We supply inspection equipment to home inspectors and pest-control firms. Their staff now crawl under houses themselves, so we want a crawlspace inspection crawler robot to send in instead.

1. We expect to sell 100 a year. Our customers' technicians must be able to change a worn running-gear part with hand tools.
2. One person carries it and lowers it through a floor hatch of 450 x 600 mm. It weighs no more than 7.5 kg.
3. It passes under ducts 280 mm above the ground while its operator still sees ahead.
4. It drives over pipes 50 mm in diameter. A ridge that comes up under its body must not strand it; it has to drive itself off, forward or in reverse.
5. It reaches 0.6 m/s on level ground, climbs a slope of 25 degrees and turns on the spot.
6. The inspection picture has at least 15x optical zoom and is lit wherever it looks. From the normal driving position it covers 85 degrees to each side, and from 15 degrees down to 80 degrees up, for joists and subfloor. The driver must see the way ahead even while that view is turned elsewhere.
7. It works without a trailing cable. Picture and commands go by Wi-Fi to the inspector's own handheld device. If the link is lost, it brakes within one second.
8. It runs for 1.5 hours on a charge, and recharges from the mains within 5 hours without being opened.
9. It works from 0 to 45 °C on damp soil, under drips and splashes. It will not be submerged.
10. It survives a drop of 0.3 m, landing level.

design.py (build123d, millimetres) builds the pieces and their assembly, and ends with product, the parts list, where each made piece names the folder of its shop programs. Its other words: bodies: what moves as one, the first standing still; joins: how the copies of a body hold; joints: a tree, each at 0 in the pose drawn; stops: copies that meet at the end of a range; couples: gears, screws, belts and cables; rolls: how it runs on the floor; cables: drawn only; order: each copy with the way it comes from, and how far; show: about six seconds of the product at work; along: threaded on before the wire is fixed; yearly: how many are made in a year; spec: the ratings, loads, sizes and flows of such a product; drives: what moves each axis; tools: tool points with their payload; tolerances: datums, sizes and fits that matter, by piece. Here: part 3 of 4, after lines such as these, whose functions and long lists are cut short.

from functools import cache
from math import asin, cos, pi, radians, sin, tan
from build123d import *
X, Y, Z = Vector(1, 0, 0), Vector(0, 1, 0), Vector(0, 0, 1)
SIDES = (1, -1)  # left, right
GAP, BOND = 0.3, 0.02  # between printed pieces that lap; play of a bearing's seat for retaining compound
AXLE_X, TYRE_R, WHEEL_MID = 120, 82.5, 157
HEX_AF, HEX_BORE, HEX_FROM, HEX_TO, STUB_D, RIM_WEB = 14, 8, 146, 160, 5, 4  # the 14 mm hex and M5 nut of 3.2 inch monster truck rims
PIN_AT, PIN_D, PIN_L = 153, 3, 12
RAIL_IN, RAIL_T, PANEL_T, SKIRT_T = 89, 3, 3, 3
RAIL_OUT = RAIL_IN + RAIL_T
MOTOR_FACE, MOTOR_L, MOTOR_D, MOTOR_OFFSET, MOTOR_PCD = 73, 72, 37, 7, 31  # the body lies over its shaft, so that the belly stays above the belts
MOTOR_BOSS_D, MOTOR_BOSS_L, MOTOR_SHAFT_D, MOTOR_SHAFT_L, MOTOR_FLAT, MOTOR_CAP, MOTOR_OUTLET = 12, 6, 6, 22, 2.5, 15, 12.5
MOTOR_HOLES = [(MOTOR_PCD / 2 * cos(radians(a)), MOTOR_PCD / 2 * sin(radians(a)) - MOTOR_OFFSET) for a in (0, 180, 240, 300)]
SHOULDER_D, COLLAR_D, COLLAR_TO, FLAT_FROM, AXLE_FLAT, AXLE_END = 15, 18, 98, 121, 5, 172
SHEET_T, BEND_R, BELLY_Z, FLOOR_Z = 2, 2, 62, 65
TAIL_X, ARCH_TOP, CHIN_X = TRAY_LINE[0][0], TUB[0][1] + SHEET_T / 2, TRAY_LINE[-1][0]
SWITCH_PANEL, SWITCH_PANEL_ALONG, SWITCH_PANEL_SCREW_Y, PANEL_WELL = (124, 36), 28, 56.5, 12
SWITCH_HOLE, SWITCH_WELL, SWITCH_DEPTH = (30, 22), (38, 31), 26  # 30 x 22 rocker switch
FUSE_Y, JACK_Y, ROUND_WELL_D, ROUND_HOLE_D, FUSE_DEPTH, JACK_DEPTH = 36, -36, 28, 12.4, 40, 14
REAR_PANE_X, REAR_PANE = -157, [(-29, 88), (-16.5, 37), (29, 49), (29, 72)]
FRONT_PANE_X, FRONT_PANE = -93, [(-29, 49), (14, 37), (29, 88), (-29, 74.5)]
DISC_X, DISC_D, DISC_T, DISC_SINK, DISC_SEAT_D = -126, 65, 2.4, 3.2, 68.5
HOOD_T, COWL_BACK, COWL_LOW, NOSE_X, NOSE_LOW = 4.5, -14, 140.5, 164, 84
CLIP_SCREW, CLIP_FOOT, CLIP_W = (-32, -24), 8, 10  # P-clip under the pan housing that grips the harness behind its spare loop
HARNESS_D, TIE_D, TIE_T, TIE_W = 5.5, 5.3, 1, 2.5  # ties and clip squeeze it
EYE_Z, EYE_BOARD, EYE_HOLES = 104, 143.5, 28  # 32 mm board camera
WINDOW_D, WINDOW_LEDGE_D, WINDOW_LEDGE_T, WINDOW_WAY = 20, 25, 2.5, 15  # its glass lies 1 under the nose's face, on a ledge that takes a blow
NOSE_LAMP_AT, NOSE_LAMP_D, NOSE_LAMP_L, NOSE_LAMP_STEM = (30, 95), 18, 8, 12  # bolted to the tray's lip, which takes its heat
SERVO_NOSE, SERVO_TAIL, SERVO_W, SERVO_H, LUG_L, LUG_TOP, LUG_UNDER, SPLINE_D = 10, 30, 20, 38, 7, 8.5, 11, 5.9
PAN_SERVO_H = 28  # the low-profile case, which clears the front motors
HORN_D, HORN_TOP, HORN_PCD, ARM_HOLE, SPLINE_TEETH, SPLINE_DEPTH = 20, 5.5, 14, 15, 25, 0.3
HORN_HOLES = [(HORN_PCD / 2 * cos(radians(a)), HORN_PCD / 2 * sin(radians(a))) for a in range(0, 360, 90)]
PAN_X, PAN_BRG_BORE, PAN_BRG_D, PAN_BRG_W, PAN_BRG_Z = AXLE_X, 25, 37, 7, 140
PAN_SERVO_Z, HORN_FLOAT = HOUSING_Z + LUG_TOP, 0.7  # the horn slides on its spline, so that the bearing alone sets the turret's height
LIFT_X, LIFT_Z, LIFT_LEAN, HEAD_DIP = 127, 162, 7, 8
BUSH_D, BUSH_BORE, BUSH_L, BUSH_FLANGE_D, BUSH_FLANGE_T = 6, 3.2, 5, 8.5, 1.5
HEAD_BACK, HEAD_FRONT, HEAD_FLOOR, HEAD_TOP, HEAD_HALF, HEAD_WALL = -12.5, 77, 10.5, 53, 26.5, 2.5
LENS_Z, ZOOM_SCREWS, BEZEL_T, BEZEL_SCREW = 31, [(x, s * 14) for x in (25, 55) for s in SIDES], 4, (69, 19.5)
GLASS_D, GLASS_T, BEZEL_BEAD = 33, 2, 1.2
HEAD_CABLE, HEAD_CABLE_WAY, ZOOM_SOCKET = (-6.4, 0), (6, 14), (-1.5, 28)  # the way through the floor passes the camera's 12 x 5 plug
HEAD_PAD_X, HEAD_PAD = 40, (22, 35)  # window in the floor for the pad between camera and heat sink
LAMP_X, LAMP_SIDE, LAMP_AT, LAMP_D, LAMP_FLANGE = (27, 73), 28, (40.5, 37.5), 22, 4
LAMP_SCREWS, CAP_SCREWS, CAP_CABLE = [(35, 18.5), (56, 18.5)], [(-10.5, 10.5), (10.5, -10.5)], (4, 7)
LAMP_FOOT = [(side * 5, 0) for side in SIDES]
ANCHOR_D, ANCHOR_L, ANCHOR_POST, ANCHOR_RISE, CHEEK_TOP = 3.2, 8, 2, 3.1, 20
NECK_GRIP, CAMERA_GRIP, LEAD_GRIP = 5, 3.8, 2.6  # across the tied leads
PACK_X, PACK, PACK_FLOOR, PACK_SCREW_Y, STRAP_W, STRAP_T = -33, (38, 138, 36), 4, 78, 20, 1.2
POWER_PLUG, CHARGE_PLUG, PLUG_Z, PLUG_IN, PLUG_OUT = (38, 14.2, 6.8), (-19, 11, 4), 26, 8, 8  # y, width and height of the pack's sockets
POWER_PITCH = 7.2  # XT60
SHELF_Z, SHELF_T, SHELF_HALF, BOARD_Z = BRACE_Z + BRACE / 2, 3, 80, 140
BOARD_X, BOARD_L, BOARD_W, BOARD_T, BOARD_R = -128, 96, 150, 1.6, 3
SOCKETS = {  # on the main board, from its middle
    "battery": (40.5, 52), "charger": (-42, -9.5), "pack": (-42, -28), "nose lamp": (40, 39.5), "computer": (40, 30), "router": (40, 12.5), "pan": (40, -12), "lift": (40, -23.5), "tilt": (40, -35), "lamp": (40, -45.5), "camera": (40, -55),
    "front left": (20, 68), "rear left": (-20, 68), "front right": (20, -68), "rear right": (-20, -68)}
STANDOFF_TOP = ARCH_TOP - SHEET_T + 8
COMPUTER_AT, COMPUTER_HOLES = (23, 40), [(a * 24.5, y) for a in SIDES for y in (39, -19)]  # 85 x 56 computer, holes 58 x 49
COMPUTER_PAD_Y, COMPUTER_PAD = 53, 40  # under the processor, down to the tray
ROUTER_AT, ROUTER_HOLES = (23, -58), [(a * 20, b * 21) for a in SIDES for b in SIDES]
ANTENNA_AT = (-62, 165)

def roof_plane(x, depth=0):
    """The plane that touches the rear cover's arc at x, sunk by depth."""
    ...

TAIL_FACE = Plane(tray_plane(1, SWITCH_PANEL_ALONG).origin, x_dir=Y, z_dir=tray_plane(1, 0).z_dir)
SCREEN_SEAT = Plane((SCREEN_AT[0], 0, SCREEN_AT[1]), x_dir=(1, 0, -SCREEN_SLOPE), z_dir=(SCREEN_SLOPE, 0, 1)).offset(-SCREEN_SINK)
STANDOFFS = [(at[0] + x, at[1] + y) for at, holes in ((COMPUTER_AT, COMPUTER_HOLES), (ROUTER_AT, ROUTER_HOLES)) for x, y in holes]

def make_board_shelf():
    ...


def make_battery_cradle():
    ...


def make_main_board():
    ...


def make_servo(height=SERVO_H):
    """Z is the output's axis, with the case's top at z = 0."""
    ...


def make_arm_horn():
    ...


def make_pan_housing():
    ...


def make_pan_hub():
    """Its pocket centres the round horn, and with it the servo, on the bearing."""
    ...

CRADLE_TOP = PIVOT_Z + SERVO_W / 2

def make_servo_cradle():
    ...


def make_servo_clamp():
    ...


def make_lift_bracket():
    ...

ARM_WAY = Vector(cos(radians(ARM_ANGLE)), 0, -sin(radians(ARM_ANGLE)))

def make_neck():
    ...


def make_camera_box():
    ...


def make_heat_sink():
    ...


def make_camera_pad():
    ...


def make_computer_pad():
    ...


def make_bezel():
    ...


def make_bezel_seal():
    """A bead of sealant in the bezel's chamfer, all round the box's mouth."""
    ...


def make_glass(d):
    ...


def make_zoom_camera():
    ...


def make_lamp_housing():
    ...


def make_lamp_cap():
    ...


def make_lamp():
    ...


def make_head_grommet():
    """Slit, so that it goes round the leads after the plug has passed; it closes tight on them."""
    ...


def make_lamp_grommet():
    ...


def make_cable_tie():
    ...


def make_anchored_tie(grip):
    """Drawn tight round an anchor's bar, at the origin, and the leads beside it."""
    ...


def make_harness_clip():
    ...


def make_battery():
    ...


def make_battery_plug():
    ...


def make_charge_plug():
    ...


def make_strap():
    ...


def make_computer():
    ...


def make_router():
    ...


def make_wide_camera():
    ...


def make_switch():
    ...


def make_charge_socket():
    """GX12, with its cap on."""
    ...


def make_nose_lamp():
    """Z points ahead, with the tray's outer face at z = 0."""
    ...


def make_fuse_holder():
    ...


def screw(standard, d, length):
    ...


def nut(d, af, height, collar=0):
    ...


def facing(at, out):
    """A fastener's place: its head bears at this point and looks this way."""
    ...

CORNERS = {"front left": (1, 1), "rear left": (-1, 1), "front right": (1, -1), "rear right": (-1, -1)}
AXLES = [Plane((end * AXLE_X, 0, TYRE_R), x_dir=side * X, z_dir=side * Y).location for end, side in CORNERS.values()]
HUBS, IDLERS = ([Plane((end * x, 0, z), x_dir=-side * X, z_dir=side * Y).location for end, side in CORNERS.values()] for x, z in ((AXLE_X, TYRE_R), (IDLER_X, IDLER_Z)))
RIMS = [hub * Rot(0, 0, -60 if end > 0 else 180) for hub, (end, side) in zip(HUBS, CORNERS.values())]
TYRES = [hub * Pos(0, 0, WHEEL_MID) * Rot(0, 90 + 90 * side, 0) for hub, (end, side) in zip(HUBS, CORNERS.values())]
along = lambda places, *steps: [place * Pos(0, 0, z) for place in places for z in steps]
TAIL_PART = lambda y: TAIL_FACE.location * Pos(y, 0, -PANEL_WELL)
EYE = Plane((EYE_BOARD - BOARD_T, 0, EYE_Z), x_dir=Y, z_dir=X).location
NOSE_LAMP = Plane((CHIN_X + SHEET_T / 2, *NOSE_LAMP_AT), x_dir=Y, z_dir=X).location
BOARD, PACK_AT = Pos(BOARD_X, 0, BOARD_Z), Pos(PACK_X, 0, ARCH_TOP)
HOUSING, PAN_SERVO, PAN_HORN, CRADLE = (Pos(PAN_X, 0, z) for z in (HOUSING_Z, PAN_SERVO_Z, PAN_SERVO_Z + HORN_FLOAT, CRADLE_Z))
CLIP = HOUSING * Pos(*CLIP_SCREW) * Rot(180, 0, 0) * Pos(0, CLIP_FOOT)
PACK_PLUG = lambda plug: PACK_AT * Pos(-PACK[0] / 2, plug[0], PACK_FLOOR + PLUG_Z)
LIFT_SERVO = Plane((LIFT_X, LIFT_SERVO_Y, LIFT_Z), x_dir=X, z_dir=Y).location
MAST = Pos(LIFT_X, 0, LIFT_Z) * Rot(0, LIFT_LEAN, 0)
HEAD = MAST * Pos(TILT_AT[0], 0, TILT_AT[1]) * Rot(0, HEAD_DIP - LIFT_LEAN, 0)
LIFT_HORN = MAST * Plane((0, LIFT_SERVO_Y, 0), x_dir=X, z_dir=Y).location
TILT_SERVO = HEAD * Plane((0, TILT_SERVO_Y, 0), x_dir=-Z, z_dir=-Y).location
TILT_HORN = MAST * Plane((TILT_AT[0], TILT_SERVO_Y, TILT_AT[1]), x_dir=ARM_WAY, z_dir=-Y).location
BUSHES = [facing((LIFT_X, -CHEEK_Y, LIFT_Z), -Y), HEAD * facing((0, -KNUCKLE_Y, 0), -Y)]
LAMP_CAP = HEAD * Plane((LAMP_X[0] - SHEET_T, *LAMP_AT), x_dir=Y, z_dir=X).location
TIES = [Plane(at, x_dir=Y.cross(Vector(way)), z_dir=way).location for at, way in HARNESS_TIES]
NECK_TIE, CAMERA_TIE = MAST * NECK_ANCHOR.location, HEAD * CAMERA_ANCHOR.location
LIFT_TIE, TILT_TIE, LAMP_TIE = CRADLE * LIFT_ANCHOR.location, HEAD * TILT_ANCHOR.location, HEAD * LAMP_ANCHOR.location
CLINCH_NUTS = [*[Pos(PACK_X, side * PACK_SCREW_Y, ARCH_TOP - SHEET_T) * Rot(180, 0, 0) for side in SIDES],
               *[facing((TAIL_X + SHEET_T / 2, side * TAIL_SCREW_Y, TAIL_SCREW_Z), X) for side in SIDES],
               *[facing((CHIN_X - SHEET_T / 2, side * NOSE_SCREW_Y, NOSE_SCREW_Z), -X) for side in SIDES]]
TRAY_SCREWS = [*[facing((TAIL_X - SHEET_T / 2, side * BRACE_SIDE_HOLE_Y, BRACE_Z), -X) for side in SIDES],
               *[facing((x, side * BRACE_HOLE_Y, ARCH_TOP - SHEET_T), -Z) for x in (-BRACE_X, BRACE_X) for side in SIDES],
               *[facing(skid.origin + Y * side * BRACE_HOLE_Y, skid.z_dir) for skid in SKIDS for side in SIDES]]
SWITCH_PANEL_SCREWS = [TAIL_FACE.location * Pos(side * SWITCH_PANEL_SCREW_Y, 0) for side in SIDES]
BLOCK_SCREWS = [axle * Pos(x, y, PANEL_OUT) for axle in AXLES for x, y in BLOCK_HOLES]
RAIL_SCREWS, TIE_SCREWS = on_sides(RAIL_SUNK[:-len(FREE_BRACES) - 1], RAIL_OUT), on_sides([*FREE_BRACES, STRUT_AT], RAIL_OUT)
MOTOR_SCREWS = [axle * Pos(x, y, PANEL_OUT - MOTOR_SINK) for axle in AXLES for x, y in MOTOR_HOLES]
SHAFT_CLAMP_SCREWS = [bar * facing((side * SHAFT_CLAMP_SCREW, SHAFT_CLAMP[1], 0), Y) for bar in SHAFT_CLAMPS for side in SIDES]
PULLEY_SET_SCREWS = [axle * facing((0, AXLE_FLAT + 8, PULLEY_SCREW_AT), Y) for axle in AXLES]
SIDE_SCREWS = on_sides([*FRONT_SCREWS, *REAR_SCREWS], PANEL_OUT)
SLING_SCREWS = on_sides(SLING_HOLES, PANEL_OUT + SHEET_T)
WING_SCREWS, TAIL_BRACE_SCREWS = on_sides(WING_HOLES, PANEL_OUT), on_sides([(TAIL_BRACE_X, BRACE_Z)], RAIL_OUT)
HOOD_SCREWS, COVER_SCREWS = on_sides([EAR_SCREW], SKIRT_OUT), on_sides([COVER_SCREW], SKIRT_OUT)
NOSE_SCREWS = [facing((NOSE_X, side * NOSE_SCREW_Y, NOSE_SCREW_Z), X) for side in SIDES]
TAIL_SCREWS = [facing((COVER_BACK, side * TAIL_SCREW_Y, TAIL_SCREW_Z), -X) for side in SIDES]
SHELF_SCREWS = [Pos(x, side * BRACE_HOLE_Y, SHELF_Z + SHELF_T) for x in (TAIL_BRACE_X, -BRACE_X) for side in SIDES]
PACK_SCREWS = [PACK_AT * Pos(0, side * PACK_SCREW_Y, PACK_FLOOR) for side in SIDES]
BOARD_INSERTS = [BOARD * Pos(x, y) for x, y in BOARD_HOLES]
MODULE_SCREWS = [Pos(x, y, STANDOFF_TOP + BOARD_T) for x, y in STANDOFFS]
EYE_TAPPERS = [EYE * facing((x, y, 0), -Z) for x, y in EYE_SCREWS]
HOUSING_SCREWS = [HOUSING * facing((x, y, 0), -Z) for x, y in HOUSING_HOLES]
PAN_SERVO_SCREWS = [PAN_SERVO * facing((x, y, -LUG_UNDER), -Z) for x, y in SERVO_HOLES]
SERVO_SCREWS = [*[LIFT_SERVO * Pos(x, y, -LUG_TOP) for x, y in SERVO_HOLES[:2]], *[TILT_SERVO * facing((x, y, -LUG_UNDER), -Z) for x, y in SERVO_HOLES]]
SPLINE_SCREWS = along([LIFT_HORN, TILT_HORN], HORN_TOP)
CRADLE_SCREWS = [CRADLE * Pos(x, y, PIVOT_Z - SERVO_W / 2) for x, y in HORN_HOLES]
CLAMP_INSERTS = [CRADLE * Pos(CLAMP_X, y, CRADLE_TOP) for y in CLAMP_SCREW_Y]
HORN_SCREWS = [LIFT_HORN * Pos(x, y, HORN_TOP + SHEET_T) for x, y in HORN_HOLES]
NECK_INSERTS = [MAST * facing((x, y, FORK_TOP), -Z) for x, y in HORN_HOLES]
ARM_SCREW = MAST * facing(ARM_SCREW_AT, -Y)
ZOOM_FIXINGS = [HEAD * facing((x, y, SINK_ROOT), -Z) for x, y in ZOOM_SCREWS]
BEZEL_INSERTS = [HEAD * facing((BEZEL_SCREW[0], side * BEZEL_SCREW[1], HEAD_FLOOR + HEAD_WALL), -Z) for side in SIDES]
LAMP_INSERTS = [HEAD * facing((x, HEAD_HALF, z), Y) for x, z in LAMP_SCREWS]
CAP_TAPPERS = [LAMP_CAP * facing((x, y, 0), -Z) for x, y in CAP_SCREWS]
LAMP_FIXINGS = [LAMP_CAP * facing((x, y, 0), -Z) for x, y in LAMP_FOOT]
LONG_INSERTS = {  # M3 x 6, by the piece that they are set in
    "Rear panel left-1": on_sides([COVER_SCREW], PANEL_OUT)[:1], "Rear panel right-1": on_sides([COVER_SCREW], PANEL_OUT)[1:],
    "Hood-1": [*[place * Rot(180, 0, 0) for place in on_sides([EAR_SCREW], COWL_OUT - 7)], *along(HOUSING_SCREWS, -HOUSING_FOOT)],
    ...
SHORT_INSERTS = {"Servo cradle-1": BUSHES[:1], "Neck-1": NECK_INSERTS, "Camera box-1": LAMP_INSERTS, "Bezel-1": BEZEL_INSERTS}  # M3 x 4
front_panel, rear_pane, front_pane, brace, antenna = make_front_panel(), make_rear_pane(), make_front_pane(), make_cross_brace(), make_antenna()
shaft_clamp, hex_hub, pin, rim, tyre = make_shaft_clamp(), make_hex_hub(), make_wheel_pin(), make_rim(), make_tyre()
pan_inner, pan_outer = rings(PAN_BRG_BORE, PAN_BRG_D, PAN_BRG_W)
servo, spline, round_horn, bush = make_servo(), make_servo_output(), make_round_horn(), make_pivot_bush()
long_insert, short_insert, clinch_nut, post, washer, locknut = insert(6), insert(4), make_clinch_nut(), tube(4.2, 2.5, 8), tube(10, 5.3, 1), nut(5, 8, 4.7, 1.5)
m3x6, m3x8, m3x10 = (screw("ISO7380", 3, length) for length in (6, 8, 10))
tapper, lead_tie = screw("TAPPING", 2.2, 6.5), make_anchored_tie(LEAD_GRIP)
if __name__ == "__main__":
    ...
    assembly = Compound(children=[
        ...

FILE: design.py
        *[place * washer for place in along(IDLERS, RAIL_IN - 1)],  # Idler washer
        *[place * Rot(180, 0, 0) * locknut for place in along(IDLERS, RAIL_IN - 1)],  # Idler nut
        *[place * hex_hub for place in along(AXLES, HEX_FROM)],  # Hex hub
        *[place * facing((0, -PIN_L / 2, PIN_AT), Y) * pin for place in AXLES],  # Wheel pin
        *[place * rim for place in RIMS],  # Rim
        *[place * tyre for place in TYRES],  # Tyre
        *[place * washer for place in along(AXLES, HEX_TO + RIM_WEB)],  # Wheel washer
        *[place * locknut for place in along(AXLES, HEX_TO + RIM_WEB + 1)],  # Wheel nut
        Pos(0, 0, SHELF_Z) * make_board_shelf(),  # Board shelf-1
        BOARD * make_main_board(),  # Main board-1
        PACK_AT * make_battery_cradle(),  # Battery cradle-1
        PACK_AT * Pos(0, 0, PACK_FLOOR) * make_battery(),  # Battery-1
        PACK_PLUG(POWER_PLUG) * make_battery_plug(),  # Battery plug-1
        PACK_PLUG(CHARGE_PLUG) * make_charge_plug(),  # Charge plug-1
        PACK_AT * make_strap(),  # Battery strap-1
        Pos(*COMPUTER_AT, STANDOFF_TOP) * make_computer(),  # Computer-1
        Pos(COMPUTER_AT[0], COMPUTER_PAD_Y, ARCH_TOP) * make_computer_pad(),  # Computer thermal pad-1
        Pos(*ROUTER_AT, STANDOFF_TOP) * make_router(),  # Router-1
        *[Plane((ANTENNA_AT[0], side * RAIL_OUT, ANTENNA_AT[1]), x_dir=X, z_dir=-side * Y).location * antenna for side in SIDES],  # Antenna
        EYE * make_wide_camera(),  # Wide-angle camera-1
        facing((NOSE_X - SKIRT_T, 0, EYE_Z), X) * make_glass(WINDOW_D),  # Nose window-1
        NOSE_LAMP * make_nose_lamp(),  # Nose lamp-1
        TAIL_PART(0) * make_switch(),  # Main switch-1
        TAIL_PART(FUSE_Y) * make_fuse_holder(),  # Fuse holder-1
        TAIL_PART(JACK_Y) * make_charge_socket(),  # Charge socket-1
        *[place * facing((0, 0, -SHEET_T), -Z) * nut(12, 15, 3) for place in (TAIL_PART(FUSE_Y), TAIL_PART(JACK_Y), NOSE_LAMP)],  # Panel nut
        PAN_SERVO * make_servo(PAN_SERVO_H),  # Pan servo-1
        LIFT_SERVO * servo,  # Lift servo-1
        TILT_SERVO * servo,  # Tilt servo-1
        PAN_SERVO * spline,  # Pan servo output-1
        LIFT_HORN * spline,  # Lift servo output-1
        TILT_HORN * spline,  # Tilt servo output-1
        *[place * round_horn for place in (PAN_HORN, LIFT_HORN)],  # Round horn
        TILT_HORN * make_arm_horn(),  # Arm horn-1
        HOUSING * make_pan_housing(),  # Pan housing-1
        Pos(PAN_X, 0, PAN_BRG_Z) * pan_inner,  # Pan bearing inner ring-1
        Pos(PAN_X, 0, PAN_BRG_Z) * pan_outer,  # Pan bearing outer ring-1
        Pos(PAN_X, 0, PAN_BRG_Z) * make_pan_hub(),  # Pan hub-1
        CRADLE * make_servo_cradle(),  # Servo cradle-1
        CRADLE * Pos(0, 0, CRADLE_TOP) * make_servo_clamp(),  # Servo clamp-1
        MAST * make_lift_bracket(),  # Lift bracket-1
        *[place * bush for place in BUSHES],  # Pivot bush
        MAST * make_neck(),  # Neck-1
        HEAD * make_camera_box(),  # Camera box-1
        HEAD * make_zoom_camera(),  # Zoom camera-1
        HEAD * Pos(HEAD_PAD_X, 0, HEAD_FLOOR) * make_camera_pad(),  # Camera thermal pad-1
        HEAD * make_heat_sink(),  # Heat sink-1
        HEAD * make_bezel(),  # Bezel-1
        HEAD * facing((HEAD_FRONT - BEZEL_T + GAP, 0, LENS_Z), X) * make_glass(GLASS_D),  # Lens glass-1
        HEAD * make_bezel_seal(),  # Bezel seal-1
        HEAD * Pos(*HEAD_CABLE, HEAD_FLOOR) * make_head_grommet(),  # Head grommet-1
        HEAD * make_lamp_housing(),  # Lamp housing-1
        LAMP_CAP * make_lamp_cap(),  # Lamp cap-1
        LAMP_CAP * Pos(0, 0, SHEET_T) * make_lamp(),  # Lamp-1
        LAMP_CAP * facing((*CAP_CABLE, 0), -Z) * make_lamp_grommet(),  # Lamp grommet-1
        *[place * Rot(0, 0, 180) * make_cable_tie() for place in TIES],  # Cable tie
        NECK_TIE * make_anchored_tie(NECK_GRIP),  # Neck tie-1
        CAMERA_TIE * make_anchored_tie(CAMERA_GRIP),  # Camera tie-1
        *[place * lead_tie for place in (LIFT_TIE, TILT_TIE, LAMP_TIE)],  # Lead tie
        CLIP * make_harness_clip(),  # Harness clip-1
        *[place * long_insert for places in LONG_INSERTS.values() for place in places],  # Long insert
        *[place * short_insert for places in SHORT_INSERTS.values() for place in places],  # Short insert
        *[place * clinch_nut for place in CLINCH_NUTS],  # Clinch nut
        *[Pos(x, y, ARCH_TOP - SHEET_T) * post for x, y in STANDOFFS],  # Module standoff
        *[place * m3x6 for place in TRAY_SCREWS],  # Tray screw, thread lock
        *[place * m3x8 for place in SWITCH_PANEL_SCREWS],  # Switch panel screw
        *[place * screw("ISO10642", 3, 6) for place in BLOCK_SCREWS],  # Block screw, thread lock
        *[place * screw("ISO10642", 3, 10) for place in (*RAIL_SCREWS, *TIE_SCREWS)],  # Rail screw, nylon patch
        *[place * screw("ISO4762", 3, 12) for place in TAIL_BRACE_SCREWS],  # Tail brace screw, nylon patch
        *[place * screw("ISO4762", 3, 20) for place in MOTOR_SCREWS],  # Motor screw, thread lock
        *[place * m3x10 for place in SHAFT_CLAMP_SCREWS],  # Shaft clamp screw, thread lock
        *[place * screw("ISO4026", 3, 8) for place in PULLEY_SET_SCREWS],  # Pulley set screw, thread lock
        *[place * m3x6 for place in SIDE_SCREWS],  # Panel screw
        *[place * m3x6 for place in WING_SCREWS],  # Wing screw
        *[place * m3x8 for place in SLING_SCREWS],  # Sling screw, thread lock
        *[place * screw("ISO4762", 3, 12) for place in HOOD_SCREWS],  # Hood screw
        *[place * m3x8 for place in (*NOSE_SCREWS, *TAIL_SCREWS)],  # End screw
        *[place * screw("ISO4762", 3, 8) for place in COVER_SCREWS],  # Cover screw
        *[place * m3x8 for place in SHELF_SCREWS],  # Shelf screw
        *[place * m3x8 for place in PACK_SCREWS],  # Battery cradle screw
        *[place * m3x6 for place in along(BOARD_INSERTS, BOARD_T)],  # Board screw
        *[place * screw("ISO7380", 2.5, 6) for place in MODULE_SCREWS],  # Module screw
        *[place * tapper for place in EYE_TAPPERS],  # Wide-angle camera screw
        *[place * m3x10 for place in HOUSING_SCREWS],  # Housing screw, nylon patch
        *[place * m3x8 for place in PAN_SERVO_SCREWS],  # Pan servo screw
        CLIP * Pos(0, -CLIP_FOOT, 2) * m3x6,  # Clip screw-1
        *[place * m3x8 for place in SERVO_SCREWS],  # Servo screw
        *[place * m3x6 for place in SPLINE_SCREWS],  # Spline screw, thread lock
        *[place * screw("ISO10642", 3, 10) for place in CRADLE_SCREWS],  # Cradle screw, thread lock
        *[place * m3x8 for place in along(CLAMP_INSERTS, SHEET_T)],  # Clamp screw
        *[place * m3x6 for place in HORN_SCREWS],  # Horn screw, thread lock
        *[place * m3x6 for place in along(NECK_INSERTS, SHEET_T)],  # Neck screw, thread lock
        *[place * m3x10 for place in along(BUSHES, BUSH_L + BUSH_FLANGE_T)],  # Pivot screw, thread lock
        ARM_SCREW * m3x8,  # Arm screw, thread lock-1
        *[place * m3x10 for place in ZOOM_FIXINGS],  # Zoom camera screw
        *[place * m3x6 for place in along(BEZEL_INSERTS, HEAD_WALL)],  # Bezel screw
        *[place * m3x8 for place in along(LAMP_INSERTS, LAMP_FLANGE)],  # Lamp housing screw
        *[place * m3x6 for place in LAMP_FIXINGS],  # Lamp screw
        *[place * tapper for place in CAP_TAPPERS],  # Lamp cap screw
    ])


# The product's description

def copies(name, *numbers):
    return [f"{name}-{n}" for n in numbers]


def some(name, first, last):
    return copies(name, *range(first, last + 1))


def way_of(place, local=Z):
    return [round(v, 5) for v in (place * Pos(local)).position - place.position]


def put(names, way=Z, travel=40):
    return {"put": [names] if isinstance(names, str) else names, "from": list(way), "travel": travel}


def driven(name, places, first=1, travel=20):
    """The steps that drive screws or set inserts, one for each direction."""
    ways = {}
    for k, place in enumerate(places):
        ways.setdefault(tuple(way_of(place)), []).append(f"{name}-{first + k}")
    return [put(names, way, travel) for way, names in ways.items()]


def inserts_of(piece):
    """The copies of the inserts in a piece, with their places."""
    every = [(f"{name}-{k + 1}", host, place) for name, hosts in (("Long insert", LONG_INSERTS), ("Short insert", SHORT_INSERTS))
             for k, (host, place) in enumerate((host, place) for host, places in hosts.items() for place in places)]
    return [(name, place) for name, host, place in every if host == piece]


def fitted(piece):
    return [put(piece), *[put(name, way_of(place), 8) for name, place in inserts_of(piece)]]


def with_inserts(*pieces):
    return [*pieces, *[name for piece in pieces for name, _ in inserts_of(piece)]]


def bearing(name, n):
    return [f"{name} bearing inner ring-{n}", f"{name} bearing outer ring-{n}"]

def drive_unit(n, out):
    """A motor on its block, with axle and bearings. The shaft clamp is tightened last, through the block, so that the motor's shaft finds its own depth.
    The unit goes in from outside with its leads, and comes out again for wheel, belt, pulley and four screws, once it is unplugged at the main board."""
    across_axle = way_of(AXLES[n - 1], Y)
    return [{"group": f"axle {n}", "steps": [put(f"Axle-{n}"), put(bearing("Axle", 2 * n - 1), -out, 10), put(bearing("Axle", 2 * n), out, 70),
                                             put(f"Shaft clamp-{n}", across_axle, 10), put(some("Shaft clamp screw, thread lock", 2 * n - 1, 2 * n), across_axle, 14)]},
            {"group": f"drive {n}", "steps": [
                put(f"Bearing block-{n}"), put(f"@axle {n}", -out, 110), put(f"Pilot ring-{n}", -out, 15), put([f"Gearmotor-{n}", f"Gearmotor shaft-{n}"], -out, 30),
                *driven("Motor screw, thread lock", MOTOR_SCREWS[4 * n - 4:4 * n], 4 * n - 3, 50), put(f"Felt seal-{n}", out, 60)]},
            put(f"@drive {n}", out, 100), put(some("Block screw, thread lock", 4 * n - 3, 4 * n), out, 15)]


def belt_drive(n, out):
    """The belt slides onto the pulley, and the idler into the belt; the idler's slot then sets the tension."""
    return [{"group": f"pulley {n}", "steps": fitted(f"Axle pulley-{n}")}, put(f"@pulley {n}", out, 80), put(f"Pulley set screw, thread lock-{n}", way_of(AXLES[n - 1], Y), 12),
            {"group": f"idler {n}", "steps": [put(f"Idler sleeve-{n}"), put(bearing("Idler", 2 * n - 1), out, 20), put(f"Idler spacer-{2 * n - 1}", out, 15), put(bearing("Idler", 2 * n), out, 10),
                                               put(f"Idler-{n}", out, 20)]},
            put(f"Belt-{n}", out, 80), put(f"Idler standoff-{n}", out, 25), put(f"@idler {n}", out, 30), put(f"Idler spacer-{2 * n}", out, 10), put(f"Idler bolt-{n}", out, 40),
            put(f"Idler washer-{n}", -out, 14), put(f"Idler nut-{n}", -out, 14)]


def wheel(n, out):
    return [put(f"Hex hub-{n}", out, 30), put(f"Wheel pin-{n}", way_of(AXLES[n - 1], Y), 20), put([f"Rim-{n}", f"Tyre-{n}"], out, 70), put(f"Wheel washer-{n}", out, 30), put(f"Wheel nut-{n}", out, 30)]


OUTWARD = [(k + 1, side * Y) for k, (end, side) in enumerate(CORNERS.values())]
AHEAD, BELOW, MAST_UP = Vector(way_of(HEAD, X)), Vector(way_of(HEAD, -Z)), Vector(way_of(MAST))
INWARD = -TAIL_FACE.z_dir
MAST_STEPS = [  # on the bench, into the hood. The harness is then laid, clipped and tied with the hood upside down.
    {"group": "pan bearing", "steps": [put("Pan housing-1"), put(bearing("Pan", 1), Z, 12), put("Pan hub-1", Z, 15)]}, put("@pan bearing", -Z, 60), put(some("Housing screw, nylon patch", 1, 4), -Z, 15),
    {"group": "cradle", "steps": fitted("Servo cradle-1")}, put("@cradle"), put("Round horn-1", -Z, 20), put(some("Cradle screw, thread lock", 1, 4)),
    put("Wide-angle camera-1", -X, 25), put(some("Wide-angle camera screw", 1, 4), -X, 12),
    put(["Pan servo-1", "Pan servo output-1"], -Z, 60), put(some("Pan servo screw", 1, 4), -Z, 12),
    {"group": "lift servo", "steps": [put(["Lift servo-1", "Lift servo output-1"]), put("Round horn-2", Y, 10)]},
    put("@lift servo"), put(some("Servo screw", 1, 2), Y, 12), put("Servo clamp-1"), put(some("Clamp screw", 1, 2)),
    {"group": "neck", "steps": fitted("Neck-1")}, {"group": "mast", "steps": [put("Lift bracket-1"), put("@neck", MAST_UP, 10), *driven("Neck screw, thread lock", NECK_INSERTS, travel=12)]},
    put("@mast", MAST_UP, 40), put(some("Horn screw, thread lock", 1, 4), Y, 10), put("Spline screw, thread lock-1", Y, 10), put("Pivot bush-1", -Y, 10), put("Pivot screw, thread lock-1", -Y, 14),
    {"group": "bezel", "steps": [*fitted("Bezel-1"), put("Lens glass-1", -AHEAD, 15)]},
    {"group": "lamp cap", "steps": [put("Lamp cap-1"), put("Lamp grommet-1", -AHEAD, 10), put("Lamp-1", AHEAD, 10), put(some("Lamp screw", 1, 2), -AHEAD, 10)]},
    {"group": "lamp", "steps": [put("Lamp housing-1"), put("@lamp cap", -AHEAD, 50), put(some("Lamp cap screw", 1, 2), -AHEAD, 10)]},
    {"group": "head", "steps": [  # the lead's small plug goes up through the floor and out of the mouth, and is plugged in before the camera slides home
        *fitted("Camera box-1"), put("@lamp", Y, 10), put(some("Lamp housing screw", 1, 2), Y, 12),
        put("Zoom camera-1", AHEAD, 85), put("Head grommet-1", BELOW, 10), put("Camera thermal pad-1", BELOW, 10), put("Heat sink-1", BELOW, 35), put(some("Zoom camera screw", 1, 4), BELOW, 16),
        put("@bezel", AHEAD, 20), put(some("Bezel screw", 1, 2), BELOW, 16), {"put": ["Bezel seal-1"], "in_place": "poured"},
        put(["Tilt servo-1", "Tilt servo output-1"], Y, 20), put(some("Servo screw", 3, 6), Y, 12),
        put("Arm horn-1", -Y, 8), put("Spline screw, thread lock-2", -Y, 8)]},
    put("@head", way_of(MAST, -ARM_WAY), 50), put("Arm screw, thread lock-1", -Y, 55), put("Pivot bush-2", -Y, 10), put("Pivot screw, thread lock-2", -Y, 14),
    {"put": ["Camera tie-1", *some("Lead tie", 1, 3), "Neck tie-1"], "in_place": "tied"}, put("Harness clip-1", -Z, 15), put("Clip screw-1", -Z, 12)]
ORDER = [
    put("Chassis tray-1"), *driven("Clinch nut", CLINCH_NUTS, travel=6), put(some("Module standoff", 1, 8), -Z, 12),
    {"group": "switch panel", "steps": [*fitted("Switch panel-1"), put("Main switch-1", -INWARD, 40), put("Fuse holder-1", -INWARD, 55), put("Charge socket-1", -INWARD, 30), put(some("Panel nut", 1, 2), INWARD, 42)]},
    put("@switch panel", INWARD, 30), *driven("Switch panel screw", SWITCH_PANEL_SCREWS),
    put("Cross brace-1", X + Z, 40), put(some("Cross brace", 2, 4), Z, 80), put("Cross brace-5", INWARD, 40), *driven("Tray screw, thread lock", TRAY_SCREWS),
    put("Nose lamp-1", X, 30), put("Panel nut-3", -X, 14),
    put("Rail left-1", Y), put("Rail right-1", -Y), *driven("Rail screw, nylon patch", RAIL_SCREWS),
    put("Wing-1", -X, 40), *driven("Wing screw", WING_SCREWS), *driven("Tail brace screw, nylon patch", TAIL_BRACE_SCREWS),
    put([*some("Cross brace", 6, 7), "Nose strut-1"], Z, 70), *driven("Rail screw, nylon patch", TIE_SCREWS, len(RAIL_SCREWS) + 1),  # the seams between tray and rails then get a bead of sealant
    {"group": "left panel", "steps": [*fitted("Rear panel left-1"), put("Antenna-1", -Y, 10)]}, {"group": "right panel", "steps": [*fitted("Rear panel right-1"), put("Antenna-2", Y, 10)]},
    put("@left panel", Y, 90), put("@right panel", -Y, 90), put("Front panel-1", Y, 90), put("Front panel-2", -Y, 90), *driven("Panel screw", SIDE_SCREWS),
    put(some("Sling eye", 1, 2), Y, 40), put(some("Sling eye", 3, 4), -Y, 40), *driven("Sling screw, thread lock", SLING_SCREWS),
    *[step for n, out in OUTWARD for step in (*drive_unit(n, out), *belt_drive(n, out))],
    {"group": "shelf", "steps": fitted("Board shelf-1")}, put("@shelf", X + 2 * Z, 90), put(some("Shelf screw", 1, 4)), put("Main board-1", Z, 80), put(some("Board screw", 1, 6)),
    put("Battery cradle-1", Z, 90), put(some("Battery cradle screw", 1, 2)), put("Battery-1", Z, 90), {"put": ["Battery strap-1"], "in_place": "threaded"},
    put(["Battery plug-1", "Charge plug-1"], -X, 10),
    put("Computer thermal pad-1"), put(["Computer-1", "Router-1"], Z, 70), put(some("Module screw", 1, 8)),
    {"group": "hood", "steps": [*fitted("Hood-1"), put("Windscreen-1", SCREEN_SEAT.z_dir, 10), put("Nose window-1", X, 10), *MAST_STEPS]},
    put("@hood", Z, 130), *driven("Hood screw", HOOD_SCREWS), *driven("End screw", NOSE_SCREWS),  # router and computer are plugged in first, on their spare loops; the rest at the main board afterwards
    {"put": some("Cable tie", 1, 2), "in_place": "tied"},  # they ride with the harness, not with the frame
    {"group": "cover", "steps": [put("Rear cover-1"), put(some("Rear pane", 1, 2), roof_plane(REAR_PANE_X).z_dir, 10), put(some("Front pane", 1, 2), roof_plane(FRONT_PANE_X).z_dir, 10),
                                 put("Roof disc-1", roof_plane(DISC_X).z_dir, 10), put("Badge-1")]},
    put("@cover", Z, 90), *driven("Cover screw", COVER_SCREWS), *driven("End screw", TAIL_SCREWS, 3),
    *[step for n, out in OUTWARD for step in wheel(n, out)]]

BODIES = {"frame": []}
for n, corner in enumerate(CORNERS, 1):
    pair = (2 * n - 1, 2 * n)
    BODIES[f"{corner} wheel"] = [*[f"{name}-{n}" for name in ("Axle", "Gearmotor shaft", "Shaft clamp", "Pulley set screw, thread lock", "Hex hub", "Wheel pin", "Rim", "Tyre", "Wheel washer", "Wheel nut")],
                                 *with_inserts(f"Axle pulley-{n}"), *copies("Axle bearing inner ring", *pair), *copies("Shaft clamp screw, thread lock", *pair)]
    BODIES[f"{corner} idler"] = [f"Idler-{n}", f"Idler sleeve-{n}", *copies("Idler bearing outer ring", *pair)]
BODIES["turret"] = [*with_inserts("Servo cradle-1"), "Pan servo output-1", "Round horn-1", "Pan hub-1", "Pan bearing inner ring-1", *some("Cradle screw, thread lock", 1, 4),
                    "Lift servo-1", *some("Servo screw", 1, 2), "Servo clamp-1", *some("Clamp screw", 1, 2), "Pivot bush-1", "Pivot screw, thread lock-1", "Lead tie-1"]
BODIES["mast"] = [*with_inserts("Lift bracket-1", "Neck-1"), "Lift servo output-1", "Round horn-2", *some("Spline screw, thread lock", 1, 2), *some("Horn screw, thread lock", 1, 4), *some("Neck screw, thread lock", 1, 4),
                  "Tilt servo output-1", "Arm horn-1", "Arm screw, thread lock-1", "Pivot bush-2", "Pivot screw, thread lock-2", "Neck tie-1"]
BODIES["head"] = [*with_inserts("Camera box-1", "Bezel-1"), "Tilt servo-1", *some("Servo screw", 3, 6), "Zoom camera-1", "Lens glass-1", "Head grommet-1", *some("Bezel screw", 1, 2),
                  "Bezel seal-1", "Camera thermal pad-1", "Heat sink-1", *some("Zoom camera screw", 1, 4), "Camera tie-1", *some("Lead tie", 2, 3),
                  "Lamp housing-1", "Lamp cap-1", "Lamp-1", "Lamp grommet-1", *some("Lamp screw", 1, 2), *some("Lamp cap screw", 1, 2), *some("Lamp housing screw", 1, 2)]

JOINS = [
    *[[name, host, "press"] for host in {**LONG_INSERTS, **SHORT_INSERTS} for name, _ in inserts_of(host)],  # melted in with a hot iron
    *[[name, "Chassis tray-1", "press"] for name in some("Clinch nut", 1, len(CLINCH_NUTS)) + some("Module standoff", 1, 8)],
    *[[name, "Rear cover-1", "glue"] for name in ("Rear pane-1", "Rear pane-2", "Front pane-1", "Front pane-2", "Roof disc-1", "Badge-1")],
    ["Windscreen-1", "Hood-1", "glue"], ["Lens glass-1", "Bezel-1", "glue"], ["Antenna-1", "Rear panel left-1", "glue"], ["Antenna-2", "Rear panel right-1", "glue"],
    ["Nose window-1", "Hood-1", "glue"], ["Bezel seal-1", "Bezel-1", "glue"], ["Bezel seal-1", "Camera box-1", "glue"],  # both glasses are bedded all round in the same sealant
    ["Main switch-1", "Switch panel-1", "snap"], ["Computer thermal pad-1", "Chassis tray-1", "glue"], ["Camera thermal pad-1", "Zoom camera-1", "glue"],  # the pads are self-adhesive
    *[[f"Shaft clamp-{n}", f"Gearmotor shaft-{n}", "clamp"] for n, _ in OUTWARD],
    ["Lead tie-1", "Servo cradle-1", "tie"], ["Neck tie-1", "Neck-1", "tie"], *[[name, "Camera box-1", "tie"] for name in ("Camera tie-1", *some("Lead tie", 2, 3))],
    ["Battery strap-1", "Battery-1", "tie"], ["Battery strap-1", "Battery cradle-1", "tie"],  # it closes by hook and loop
    ["Battery plug-1", "Battery-1", "press"], ["Charge plug-1", "Battery-1", "press"],  # their contacts hold them, and a hand pulls them
    *[[f"Idler sleeve-{n}", f"Idler-{n}", "glue"] for n, _ in OUTWARD],  # epoxy; the bearings' glue is retaining compound
    ["Pan bearing outer ring-1", "Pan housing-1", "glue"], ["Pan bearing inner ring-1", "Pan hub-1", "glue"],
    *[[f"Felt seal-{n}", f"Bearing block-{n}", "glue"] for n, _ in OUTWARD], *[[f"Wheel pin-{n}", f"Axle-{n}", "press"] for n, _ in OUTWARD],
    *[[f"Axle bearing inner ring-{k}", f"Axle-{(k + 1) // 2}", "press"] for k in range(1, 9)],
    *[[f"Axle bearing outer ring-{k}", f"Bearing block-{(k + 1) // 2}", "glue"] for k in range(1, 9)],
    *[[f"Idler bearing outer ring-{k}", f"Idler sleeve-{(k + 1) // 2}", "glue"] for k in range(1, 9)]]


def made(name, material, finish):
    return {name: {"folder": name.lower().replace(" ", "_"), "material": material, "finish": finish}}


def tapped(d, pitch, spots, z0, z1):
    return [{"male": False, "d": d, "pitch": pitch, "from": [x, y, z0], "to": [x, y, z1]} for x, y in spots]


def standard(name, finish, *pieces):
    return {piece: {"bought": name, "finish": finish} for piece in pieces}


def sealed(size, finish, name):
    return {f"{name} bearing {ring} ring": {"bought": f"sealed ball bearing {size}-2RS, greased for life", "finish": finish, "material": "steel"} for ring in ("inner", "outer")}


SHELL, BLACK, GREEN, ANODISED, DARK_STEEL, BRIGHT = "#3c3e42 plastic", "#18191b plastic", "#6fd046 plastic", "black anodised", "blackened steel", "stainless steel"
MOTOR = "DC gear motor 37 mm 12 V 100:1 100 rpm with Hall quadrature encoder and suppression capacitors, stall 3.3 N m 5.5 A"
WHEEL = "RC monster truck wheel 165 x 85 with glued tyre and foam, 3.2 inch rim, 14 mm hex, 5 mm bore"
SERVOS = {axis: f"{axis.lower()} splash-proof metal-gear servo 6 V 2 N m 270 deg with potentiometer, 40 x 20 x {height}" for axis, height in (("Pan", PAN_SERVO_H), ("Lift", SERVO_H), ("Tilt", SERVO_H))}
PANEL_THREAD = [{"male": True, "d": 12, "pitch": 1, "from": [0, 0, 0], "to": [0, 0, -9]}]
PIECES = {
    **made("Chassis tray", "aluminium 5052-H32", ANODISED), **made("Rail left", "aluminium 5052-H32", ANODISED), **made("Rail right", "aluminium 5052-H32", ANODISED),
    **made("Cross brace", "aluminium 6061-T6", "aluminium"), **made("Nose strut", "aluminium 6061-T6", "aluminium"),
    **made("Sling eye", "aluminium 5052-H32", ANODISED), **made("Switch panel", "PETG", BLACK), **made("Shaft clamp", "alloy steel 42CrMo4", "zinc steel"),
    **made("Front panel", "PETG", SHELL), **made("Rear panel left", "PETG", SHELL), **made("Rear panel right", "PETG", SHELL),
    **made("Hood", "PETG", SHELL), **made("Rear cover", "PETG", SHELL), **made("Wing", "PETG", SHELL),
    **made("Windscreen", "acrylic", GREEN), **made("Rear pane", "acrylic", GREEN), **made("Front pane", "acrylic", GREEN),
    **made("Roof disc", "PETG", "#dfe1e6 plastic"), **made("Badge", "PETG", "#1fb04a plastic"),
    **made("Bearing block", "aluminium 6061-T6", ANODISED), **made("Pilot ring", "aluminium 6061-T6", "aluminium"), **made("Axle", "stainless steel 303", BRIGHT),
    **made("Felt seal", "felt", "grey felt"), **made("Axle pulley", "PA12", BLACK), **made("Idler", "PA12", BLACK), **made("Idler sleeve", "aluminium 6061-T6", ANODISED),
    **made("Idler spacer", "stainless steel 303", BRIGHT), **made("Idler standoff", "stainless steel 303", BRIGHT), **made("Hex hub", "aluminium 6061-T6", "aluminium"),
    **made("Board shelf", "PETG", BLACK), **made("Battery cradle", "PETG", BLACK), **made("Main board", "FR4", "green"),
    **made("Pan housing", "aluminium 6061-T6", ANODISED), **made("Pan hub", "aluminium 6061-T6", ANODISED), **made("Servo cradle", "PA12", BLACK), **made("Servo clamp", "aluminium 5052-H32", ANODISED),
    **made("Lift bracket", "aluminium 5052-H32", ANODISED), **made("Pivot bush", "brass C360", "brass"), **made("Neck", "PA12", "#26272a plastic"),
    **made("Camera box", "ASA", SHELL), **made("Bezel", "ASA", SHELL), **made("Lamp housing", "ASA", SHELL), **made("Lamp cap", "aluminium 5052-H32", ANODISED),
    **made("Heat sink", "aluminium 6063-T6", ANODISED),
    "Camera thermal pad": {"bought": "self-adhesive silicone thermal pad 21 x 34 x 3, 6 W/m K", "finish": "grey rubber", "material": "silicone", "grams": 6},
    "Computer thermal pad": {"bought": "self-adhesive silicone thermal pad 40 x 40 x 7, 3 W/m K", "finish": "grey rubber", "material": "silicone", "grams": 30},
    "Gearmotor": {"bought": MOTOR, "finish": "zinc steel", "material": "steel", "grams": 205, "threads": tapped(3, 0.5, MOTOR_HOLES, MOTOR_FACE, MOTOR_FACE - 4.5)},
    "Gearmotor shaft": {"bought": MOTOR, "finish": BRIGHT, "material": "steel", "grams": 6},
    "Belt": {"bought": "toothed belt HTD 290-5M-15", "finish": "black rubber", "material": "rubber CR", "grams": 16},
    "Rim": {"bought": WHEEL, "finish": "#101113 plastic", "material": "PA6", "grams": 60},
    "Tyre": {"bought": WHEEL, "finish": "#2b2d30 rubber", "material": "rubber", "grams": 320},  # its foam core is weighed but not drawn
    "Battery": {"bought": "lithium-ion pack 3S 11.1 V 6 Ah with 30 A balancing protection board, fused charge port and two 10k thermistors", "finish": "blue plastic", "grams": 400},
    "Battery plug": {"bought": "XT60 plug, 30 A", "finish": "yellow plastic", "grams": 3.5},
    "Charge plug": {"bought": "four-way plug 2.5 mm, 3 A", "finish": "white plastic", "grams": 0.6},
    "Battery strap": {"bought": "hook-and-loop strap 20 x 250", "finish": "black fabric", "material": "fabric", "grams": 4},
    "Computer": {"bought": "single-board computer 85 x 56 with heat sink, 5 V 6 W", "finish": "#1d6b3a plastic", "grams": 62},
    "Router": {"bought": "Wi-Fi router module with two Ethernet ports, 5 V 2 W", "finish": "#1d4f8b plastic", "grams": 28},
    "Antenna": {"bought": "self-adhesive Wi-Fi antenna 48 x 14", "finish": BLACK, "grams": 2},
    "Wide-angle camera": {"bought": "USB board camera 32 x 32 with M12 wide-angle lens, 5 V 1 W", "finish": BLACK, "grams": 14},
    "Zoom camera": {"bought": "18x optical zoom network camera block, 12 V 4 W, wide-range input, temperature read-out", "finish": BLACK, "grams": 150, "threads": tapped(3, 0.5, ZOOM_SCREWS, HEAD_FLOOR + HEAD_WALL, HEAD_FLOOR + HEAD_WALL + 5)},
    "Lens glass": {"bought": "glass disc 33 x 2", "finish": "clear", "material": "glass", "grams": 4},
    "Nose window": {"bought": "toughened glass disc 20 x 2", "finish": "clear", "material": "glass", "grams": 1.6},
    "Nose lamp": {"bought": "sealed LED bolt lamp 12 V 2 W 150 lm 60 deg with wide-range driver, aluminium body 18 x 8, M12 x 1", "finish": "aluminium", "material": "aluminium", "grams": 10, "threads": PANEL_THREAD},
    "Bezel seal": {"bought": "bead of polyurethane adhesive sealant", "finish": "black rubber", "material": "rubber", "grams": 0.2},
    "Lamp": {"bought": "LED spot module 12 V 2 W with wide-range driver, lens and heat sink", "finish": "aluminium", "material": "aluminium", "grams": 24, "threads": tapped(3, 0.5, LAMP_FOOT, 0, 6)},
    "Head grommet": {"bought": "slit rubber grommet for a 14 x 6 hole", "finish": "black rubber", "material": "rubber EPDM", "grams": 0.3},
    "Lamp grommet": {"bought": "rubber sleeve grommet 5 x 3", "finish": "black rubber", "material": "rubber EPDM", "grams": 0.4},
    **{name: {"bought": "nylon cable tie 2.5 x 100", "finish": BLACK, "material": "PA6", "grams": 0.2} for name in ("Cable tie", "Neck tie", "Camera tie", "Lead tie")},
    "Harness clip": {"bought": "nylon P-clip for 5 mm", "finish": BLACK, "material": "PA6", "grams": 0.6},
    "Main switch": {"bought": "snap-in rocker switch 12 V 30 A with rubber boot, 30 x 22", "finish": BLACK, "grams": 16},
    "Fuse holder": {"bought": "splash-proof panel fuse holder M12 x 1, 30 A, with 25 A fuse 6.3 x 32", "finish": BLACK, "grams": 11, "threads": PANEL_THREAD},
    "Charge socket": {"bought": "keyed two-pole panel socket GX12, M12 x 1, 5 A, with rubber cap, for a 19 V 2 A mains adapter", "finish": BLACK, "grams": 9, "threads": PANEL_THREAD},
    "Panel nut": {"bought": "panel nut M12 x 1", "finish": BLACK, "grams": 1, "threads": tapped(12, 1, [(0, 0)], 0, 3)},
    **{f"{axis} servo": {"bought": SERVOS[axis], "finish": colour, "grams": grams} for axis, colour, grams in (("Pan", BLACK, 48), ("Lift", "#8c1f4b plastic", 58), ("Tilt", "#e0485f plastic", 58))},
    **{f"{axis} servo output": {"bought": name, "finish": BRIGHT, "grams": 2, "threads": tapped(3, 0.5, [(0, 0)], 4, -2.5)} for axis, name in SERVOS.items()},
    "Round horn": {"bought": "round servo horn 20 mm, 25-tooth spline", "finish": ANODISED, "material": "aluminium", "grams": 2.5, "threads": tapped(3, 0.5, HORN_HOLES, HORN_TOP, HORN_TOP - 2.5)},
    "Arm horn": {"bought": "servo arm horn 15 mm, 25-tooth spline", "finish": ANODISED, "material": "aluminium", "grams": 2, "threads": tapped(3, 0.5, [(ARM_HOLE, 0)], HORN_TOP, HORN_TOP - 2.5)},
    **sealed(6901, BRIGHT, "Axle"), **sealed(685, DARK_STEEL, "Idler"), **sealed(6805, BRIGHT, "Pan"),
    **standard("ISO4017 M5x35", BRIGHT, "Idler bolt"), **standard("ISO7089 M5", DARK_STEEL, "Idler washer", "Wheel washer"), **standard("ISO7040 M5", DARK_STEEL, "Idler nut", "Wheel nut"),
    **standard("ISO2338 3x12", BRIGHT, "Wheel pin"), **standard("INSERT M3x6", "brass", "Long insert"), **standard("INSERT M3x4", "brass", "Short insert"),
    **standard("CLINCH M3", BRIGHT, "Clinch nut"), **standard("STANDOFF M2.5x8", BRIGHT, "Module standoff"),
    **standard("ISO10642 M3x6", DARK_STEEL, "Block screw, thread lock"), **standard("ISO10642 M3x10", BRIGHT, "Rail screw, nylon patch", "Cradle screw, thread lock"),
    **standard("ISO4762 M3x8", DARK_STEEL, "Cover screw"), **standard("ISO4762 M3x12", DARK_STEEL, "Hood screw"), **standard("ISO4762 M3x12", BRIGHT, "Tail brace screw, nylon patch"),
    **standard("ISO4762 M3x20", DARK_STEEL, "Motor screw, thread lock"), **standard("ISO4026 M3x8", DARK_STEEL, "Pulley set screw, thread lock"),
    **standard("ISO7380 M3x6", DARK_STEEL, "Tray screw, thread lock", "Panel screw", "Wing screw", "Board screw", "Clip screw", "Bezel screw", "Lamp screw"),
    **standard("ISO7380 M3x6", DARK_STEEL, "Spline screw, thread lock", "Horn screw, thread lock", "Neck screw, thread lock"),
    **standard("ISO7380 M3x8", DARK_STEEL, "End screw", "Switch panel screw", "Shelf screw", "Battery cradle screw", "Pan servo screw", "Servo screw", "Arm screw, thread lock"),
    **standard("ISO7380 M3x8", DARK_STEEL, "Lamp housing screw", "Sling screw, thread lock"), **standard("ISO7380 M3x8", BRIGHT, "Clamp screw"),
    **standard("ISO7380 M3x10", DARK_STEEL, "Shaft clamp screw, thread lock", "Housing screw, nylon patch", "Zoom camera screw"), **standard("ISO7380 M3x10", BRIGHT, "Pivot screw, thread lock"),
    **standard("ISO7380 M2.5x6", BRIGHT, "Module screw"), **standard("TAPPING 2.2x6.5", DARK_STEEL, "Wide-angle camera screw", "Lamp cap screw")}
PIECES["Axle"]["threads"] = [{"male": True, "d": STUB_D, "pitch": 0.8, "from": [0, 0, AXLE_END], "to": [0, 0, HEX_TO + 1.5]}]


def lead(d, colour, start, end, *points):
    """A cable that leaves along start and arrives along end; a point is on the frame unless it names its body."""
    bodies = [point[0] if isinstance(point[0], str) else "frame" for point in points]
    spots = [Vector(*point[1]) if isinstance(point[0], str) else Vector(*point) for point in points]
    ways = [Vector(start), *[(b - a).normalized() + (c - b).normalized() for a, b, c in zip(spots, spots[1:], spots[2:])], Vector(end)]
    return {"d": d, "finish": f"{colour} plastic", "through": [[body, [round(v, 2) for v in spot], [round(v, 3) for v in way.normalized()]] for body, spot, way in zip(bodies, spots, ways)]}


def plug(name, shift=0, high=6, ahead=0):
    return (BOARD_X + SOCKETS[name][0] + ahead, SOCKETS[name][1] + shift, BOARD_Z + BOARD_T + high)


def tail(y, depth):
    """Behind the floor of the switch panel's wells."""
    return tuple(TAIL_FACE.origin + Y * y + INWARD * (PANEL_WELL + depth))


def motor_lead(corner, k):
    """A gearmotor's power lead (0) or encoder lead (1), from its outlet up round the motor's back and along the wall to the main board."""
    end, side = CORNERS[corner]
    x, y, z = end * AXLE_X + 4.4 * k - 2.2, MOTOR_FACE - MOTOR_L + MOTOR_CAP, TYRE_R - MOTOR_OUTLET
    round_motor = [(end * AXLE_X - 21 * sin(radians(angle)), out + 7 * k, TYRE_R + MOTOR_OFFSET - 21 * cos(radians(angle))) for angle, out in ((25, 26), (60, 33), (100, 39))]
    if end > 0:
        way = [(94, 52 + 7 * k, 105), (80, 70 + 6 * k, 117), (68, 77 + 5 * k, 137), (40, 79 + 5 * k, 150), (-30, 77 + 5 * k, 166), (-91, 72 + 5 * k, 172)]
    else:
        way = [(-134, 54 + 7 * k, 108), (-123 - 4 * k, 78, 117), (-120 - 6 * k, 84, 131), (-120 - 6 * k, 86, 159 - 3 * k), (-137 - k, 74 + 4 * k, 168 - 3 * k)]
    return lead(4.2 - 1.2 * k, ("red", "black")[k], side * Y, -Z, *[(a, side * b, c) for a, b, c in ((x, y, z), *round_motor, *way)], plug(corner, side * (4 * k - 2), 10))


def on_head(x, y, z):
    return "head", tuple((HEAD * Pos(x, y, z)).position)


def on_mast(x, y, z):
    return "mast", tuple((MAST * Pos(x, y, z)).position)


def strand(place, k, turn=0, z=0):
    """Where strand k crosses a section of the harness. Ten strands lie round the camera's Ethernet lead."""
    return (place * (Pos() if k == CORE else Rot(0, 0, 36 * k + turn) * Pos((HARNESS_D - WIRE_D) / 2, 0)) * Pos(0, 0, z)).position


def climb(k):
    """Strand k through the P-clip, round the spare loop under the deck, up the slot and through the two ties that ride on the harness, with slack between them."""
    spots = [strand(place, k, 30 * n, z) for n, place in enumerate(TIES) for z in (-1.5, 1.5)]
    slack = (TIES[0].position + TIES[1].position) / 2 + (strand(TIES[1], k, 15) - TIES[1].position) * 2.4
    return [tuple(spot) for spot in (*[strand(place, k) for place in SPARE_LOOP], strand(TIES[0], k, 0, -8), *spots[:2], slack, *spots[2:])]


def forward(k):
    """The same, from over the battery."""
    return [(-25, -36 - 1.6 * k, 166), (36, -29 - 1.6 * k, 151), *climb(k)]


def tied(body, tie, grip, d, angle):
    """A lead of diameter d through an anchored tie, lying against its band at this angle."""
    spot = tie * Pos((ANCHOR_D + grip) / 2, 0) * Rot(0, 0, angle) * Pos((grip - d) / 2, 0)
    return [(body, tuple((spot * Pos(0, 0, z)).position)) for z in (-TIE_W, 0, TIE_W)]


def at_neck(k):
    """Strand k through the neck's tie. The lift servo's three have left the harness."""
    return tied("mast", NECK_TIE, NECK_GRIP, NECK_GRIP if k == CORE else WIRE_D, 51 * k - 30)


def into_head(d, angle):
    """From the neck's tie in a slack loop round the tilt axis to the head's tie, then up through the grommet to the zoom camera's socket."""
    (x, y), r = HEAD_CABLE, (CAMERA_GRIP - d) / 2
    a, b = -r * sin(radians(angle)), r * cos(radians(angle))
    return [on_head(a - 6, b - 36, -4), on_head(a - 13, b - 29, 5.5), *tied("head", CAMERA_TIE, CAMERA_GRIP, d, angle + 90), on_head(x + a - 6, y + b - 7, 5.5),
            *[on_head(x + a, y + b, HEAD_FLOOR + z) for z in (-1.3, 0.5, 4)], on_head(ZOOM_SOCKET[0] + a, y + b, ZOOM_SOCKET[1])]


def pack_lead(plug, shift=0):
    return tuple((PACK_PLUG(plug) * Pos(-PLUG_OUT, shift, 0)).position)


CORE, WIRE_D, ETHERNET_D, PORT_X, PORT_Z = 10, 1.3, 2.6, ROUTER_AT[0] + 25, 135.5
CLIP_WAY = (CLIP * Pos(0, 0, TIE_D / 2 + 1)).position
SPARE_LOOP = [Plane(at, x_dir=Z.cross(Vector(way)), z_dir=way).location for at, way in (  # 80 mm that the mast draws out as it swings
    ((60, -33, 139), (1, 0, -0.6)), *[(CLIP_WAY + X * along_clip * CLIP_W, X) for along_clip in (-0.7, -0.4, 0.4, 0.7)],
    ((118, -42, 125), (1, -0.8, 0)), ((124, -68, 126), (-0.4, -1, 0.05)), ((104, -77, 131), (-1, 0.3, 0.5)))]
SERVO_WIRES, POLE = ("red", "white", "black"), POWER_PITCH / 2
# Rails: battery 11.1 V through a 25 A fuse and the 30 A switch, in 2.5 mm2, for 28 A at the most; from it, on the main board, 6 V 5 A for each servo, 5 V 3 A for computer, router and encoders, 3.3 V 0.6 A for controller and tilt sensor.
# Charging: a 19 V 2 A adapter feeds, through the keyed socket, a 3 A fuse and a blocking diode, an LT3652 on the main board, which gives the pack's charge port 2 A up to 12.6 V; the socket's pins are dead.
# That charger works with the robot switched off, and only while the pack's first thermistor reads 0 to 45 C; it ends after 4.4 hours. The second thermistor goes to the controller, which warns at 55 C and stops the drives at 60.
# Each gearmotor: a VNH5019 bridge, which also brakes it and reports its current, by a lead of 2 x 0.75 mm2 that bears its 5.5 A stall. The controller drops a motor that takes over 3 A for a second.
# It also averages the square of each motor's current over 30 s, and folds the motor back to its rated 1.65 A once that mean is reached: from cold, after 34 s at 2 A or 19 s at 2.4 A.
# Each encoder: 5 V and a timer input behind an RC filter, by a screened lead of its own. Each servo: its own converter and a timer output, by three wires.
# A shunt and an INA180 report each servo's current, and the controller holds its converter's enable: over 1.5 A for half a second, or 0.9 A as a mean over 10 s, it backs the servo off and then cuts its supply.
# Each lamp: battery through a low-side switch of its own. Zoom camera: battery through a resettable fuse, video and its own temperature by Ethernet to the router; at 60 C the computer puts it on standby.
# Wide-angle camera: USB to the computer, which commands the controller by a serial line. Sockets of one size carry one voltage: two ways battery, three ways 6 V, five and six ways 5 V; the 19 V inlet is of a larger series.
# There is no stop button: the controller brakes all motors 0.5 s after the link is lost, and then holds the wheels by their encoders.
CABLES = [  # each ends in a keyed plug or a terminal; only the battery's plugs are drawn
    lead(3.5, "red", -X, -X, pack_lead(POWER_PLUG, -POLE), (-71, 36, 146), (-78, 38, 126), (-87, 37, 117), (-110, 35, 118), tail(FUSE_Y, FUSE_DEPTH)),
    lead(3.5, "red", -Y, -Y, tail(FUSE_Y - 5, 28), tail(7, SWITCH_DEPTH - 3)),
    lead(3.5, "red", -Y, -Z, tail(-7, SWITCH_DEPTH - 3), (-135, -21, 115), (-114, -12, 116), (-104, 24, 112), (-88, 52, 114), (-73, 61, 134), (-63, 69, 172), (-79, 57, 181), plug("battery", -POLE, 22), plug("battery", -POLE)),
    lead(3.5, "black", -X, -Z, pack_lead(POWER_PLUG, POLE), (-92, 18, 172), (-96, 41, 186), plug("battery", POLE, 20), plug("battery", POLE)),
    lead(3, "black", INWARD, -Z, tail(JACK_Y, JACK_DEPTH), (-144, -46, 117), (-150, -72, 119), (-160, -84.5, 134), (-165, -76, 153), (-164, -45, 159), (-166, -21, 160), plug("charger", high=9)),
    lead(3, "grey", -X, -Z, pack_lead(CHARGE_PLUG), (-74, -12, 153), (-88, -1, 156), (-120, -10, 160), (-156, -24, 162), plug("pack")),
    *[motor_lead(corner, k) for corner in CORNERS for k in (0, 1)],
    lead(3, "grey", Z, -Z, plug("computer"), (-70, 30, 168), (-22, 34, 167), (COMPUTER_AT[0] - 24.5, 40, STANDOFF_TOP + BOARD_T + 8.5)),
    lead(2.2, "red", Z, -Z, plug("router"), (-70, 14, 172), (-28, -12, 173), (10, -27, 158), (ROUTER_AT[0] - 1, ROUTER_AT[1] + 21.5, STANDOFF_TOP + BOARD_T + 6)),
    lead(3.6, "blue", -Y, -X, (5, COMPUTER_AT[1] - 44, PORT_Z), (5, -24, 137), (12, -48, 148), (38, -64, 156), (61, -68, 162), (73, -67, 157), (77, -66, 148), (74, -66, 139), (66, -67, 134), (PORT_X, ROUTER_AT[1] - 8.5, PORT_Z)),
    lead(1.2, "grey", Z, -X - Y, (14, -69, STANDOFF_TOP + BOARD_T + 3.5), (9, -75, 160), (-12, -82, 175), (-32, -86, 171), (ANTENNA_AT[0] + 20, 1 - RAIL_OUT, ANTENNA_AT[1])),
    lead(1.2, "grey", Z, Y - X, (8, -62, STANDOFF_TOP + BOARD_T + 3.5), (6, -58, 158), (5, -15, 176), (-5, 60, 178), (-30, 84, 172), (ANTENNA_AT[0] + 20, RAIL_OUT - 1, ANTENNA_AT[1])),
    lead(3, "black", -Y, -Y, (41, COMPUTER_AT[1] - 44, 138), (40, -17, 148), (33, -11, 164), (16, 12, 166), (20, 36, 164), (50, 44, 152), (84, 46, 131), (132, 44, 126), (143, 35, 115),  # with 120 mm to spare for lifting the hood
         (EYE_BOARD - BOARD_T - 1.8, 14, EYE_Z)),
    lead(2.2, "black", Z, X, plug("nose lamp"), (-70, 40, 168), (-22, 54, 169), (20, 62, 162), (46, 62, 150), (68, 60, 137), (84, 56, 122), (102, 52, 113.5), (120, 46, 111.5), (134, 40, 106), (141, 35, 100.5),
         (CHIN_X + SHEET_T / 2 - NOSE_LAMP_STEM, *NOSE_LAMP_AT)),
    lead(2.4, "black", Z, X, plug("pan"), (-70, -13, 167), (-15, -17, 167), (30, -24, 156), (58, -20, 143), (72, -14, 132), (78, -3, 120), (PAN_X - SERVO_TAIL, 0, PAN_SERVO_Z - PAN_SERVO_H + 6)),
    *[lead(WIRE_D, colour, Z, -X, plug("lift", 2.5 - 2.5 * k), (-70, -24 - 2 * k, 165), *forward(k), (102, -33 + k * 1.4, 196),
           ("turret", (93, -26 + k * 1.4, 195)), ("turret", (88, -21 + k * 1.4, 184)), ("turret", (97, -22.6 + k * 1.4, 175)),  # a loop that the folding mast draws out
           *tied("turret", LIFT_TIE, LEAD_GRIP, WIRE_D, 120 * k),
           ("turret", (140, -15.4 + k * 1.4, 176)), ("turret", (148, -15.4 + k * 1.4, 167)), ("turret", (LIFT_X + SERVO_NOSE, -15.4 + k * 1.4, LIFT_Z - 4))) for k, colour in enumerate(SERVO_WIRES)],
    *[lead(WIRE_D, colour, Z, AHEAD, plug("tilt", 2.5 - 2.5 * k), (-70, -35 - 2 * k, 165), *forward(3 + k), *at_neck(3 + k), on_mast(-31, -31, 47 + k * 1.4), on_mast(-40, -20, 40 + k * 1.4), on_mast(-42, 0, 40 + k * 1.4),
           *tied("head", TILT_TIE, LEAD_GRIP, WIRE_D, 120 * k), on_head(-16, 34, 2 + k * 1.4), on_head(-18, 53, -6 + k * 1.4), on_head(-SERVO_W / 2, 58, -6 + k * 1.4)) for k, colour in enumerate(SERVO_WIRES)],
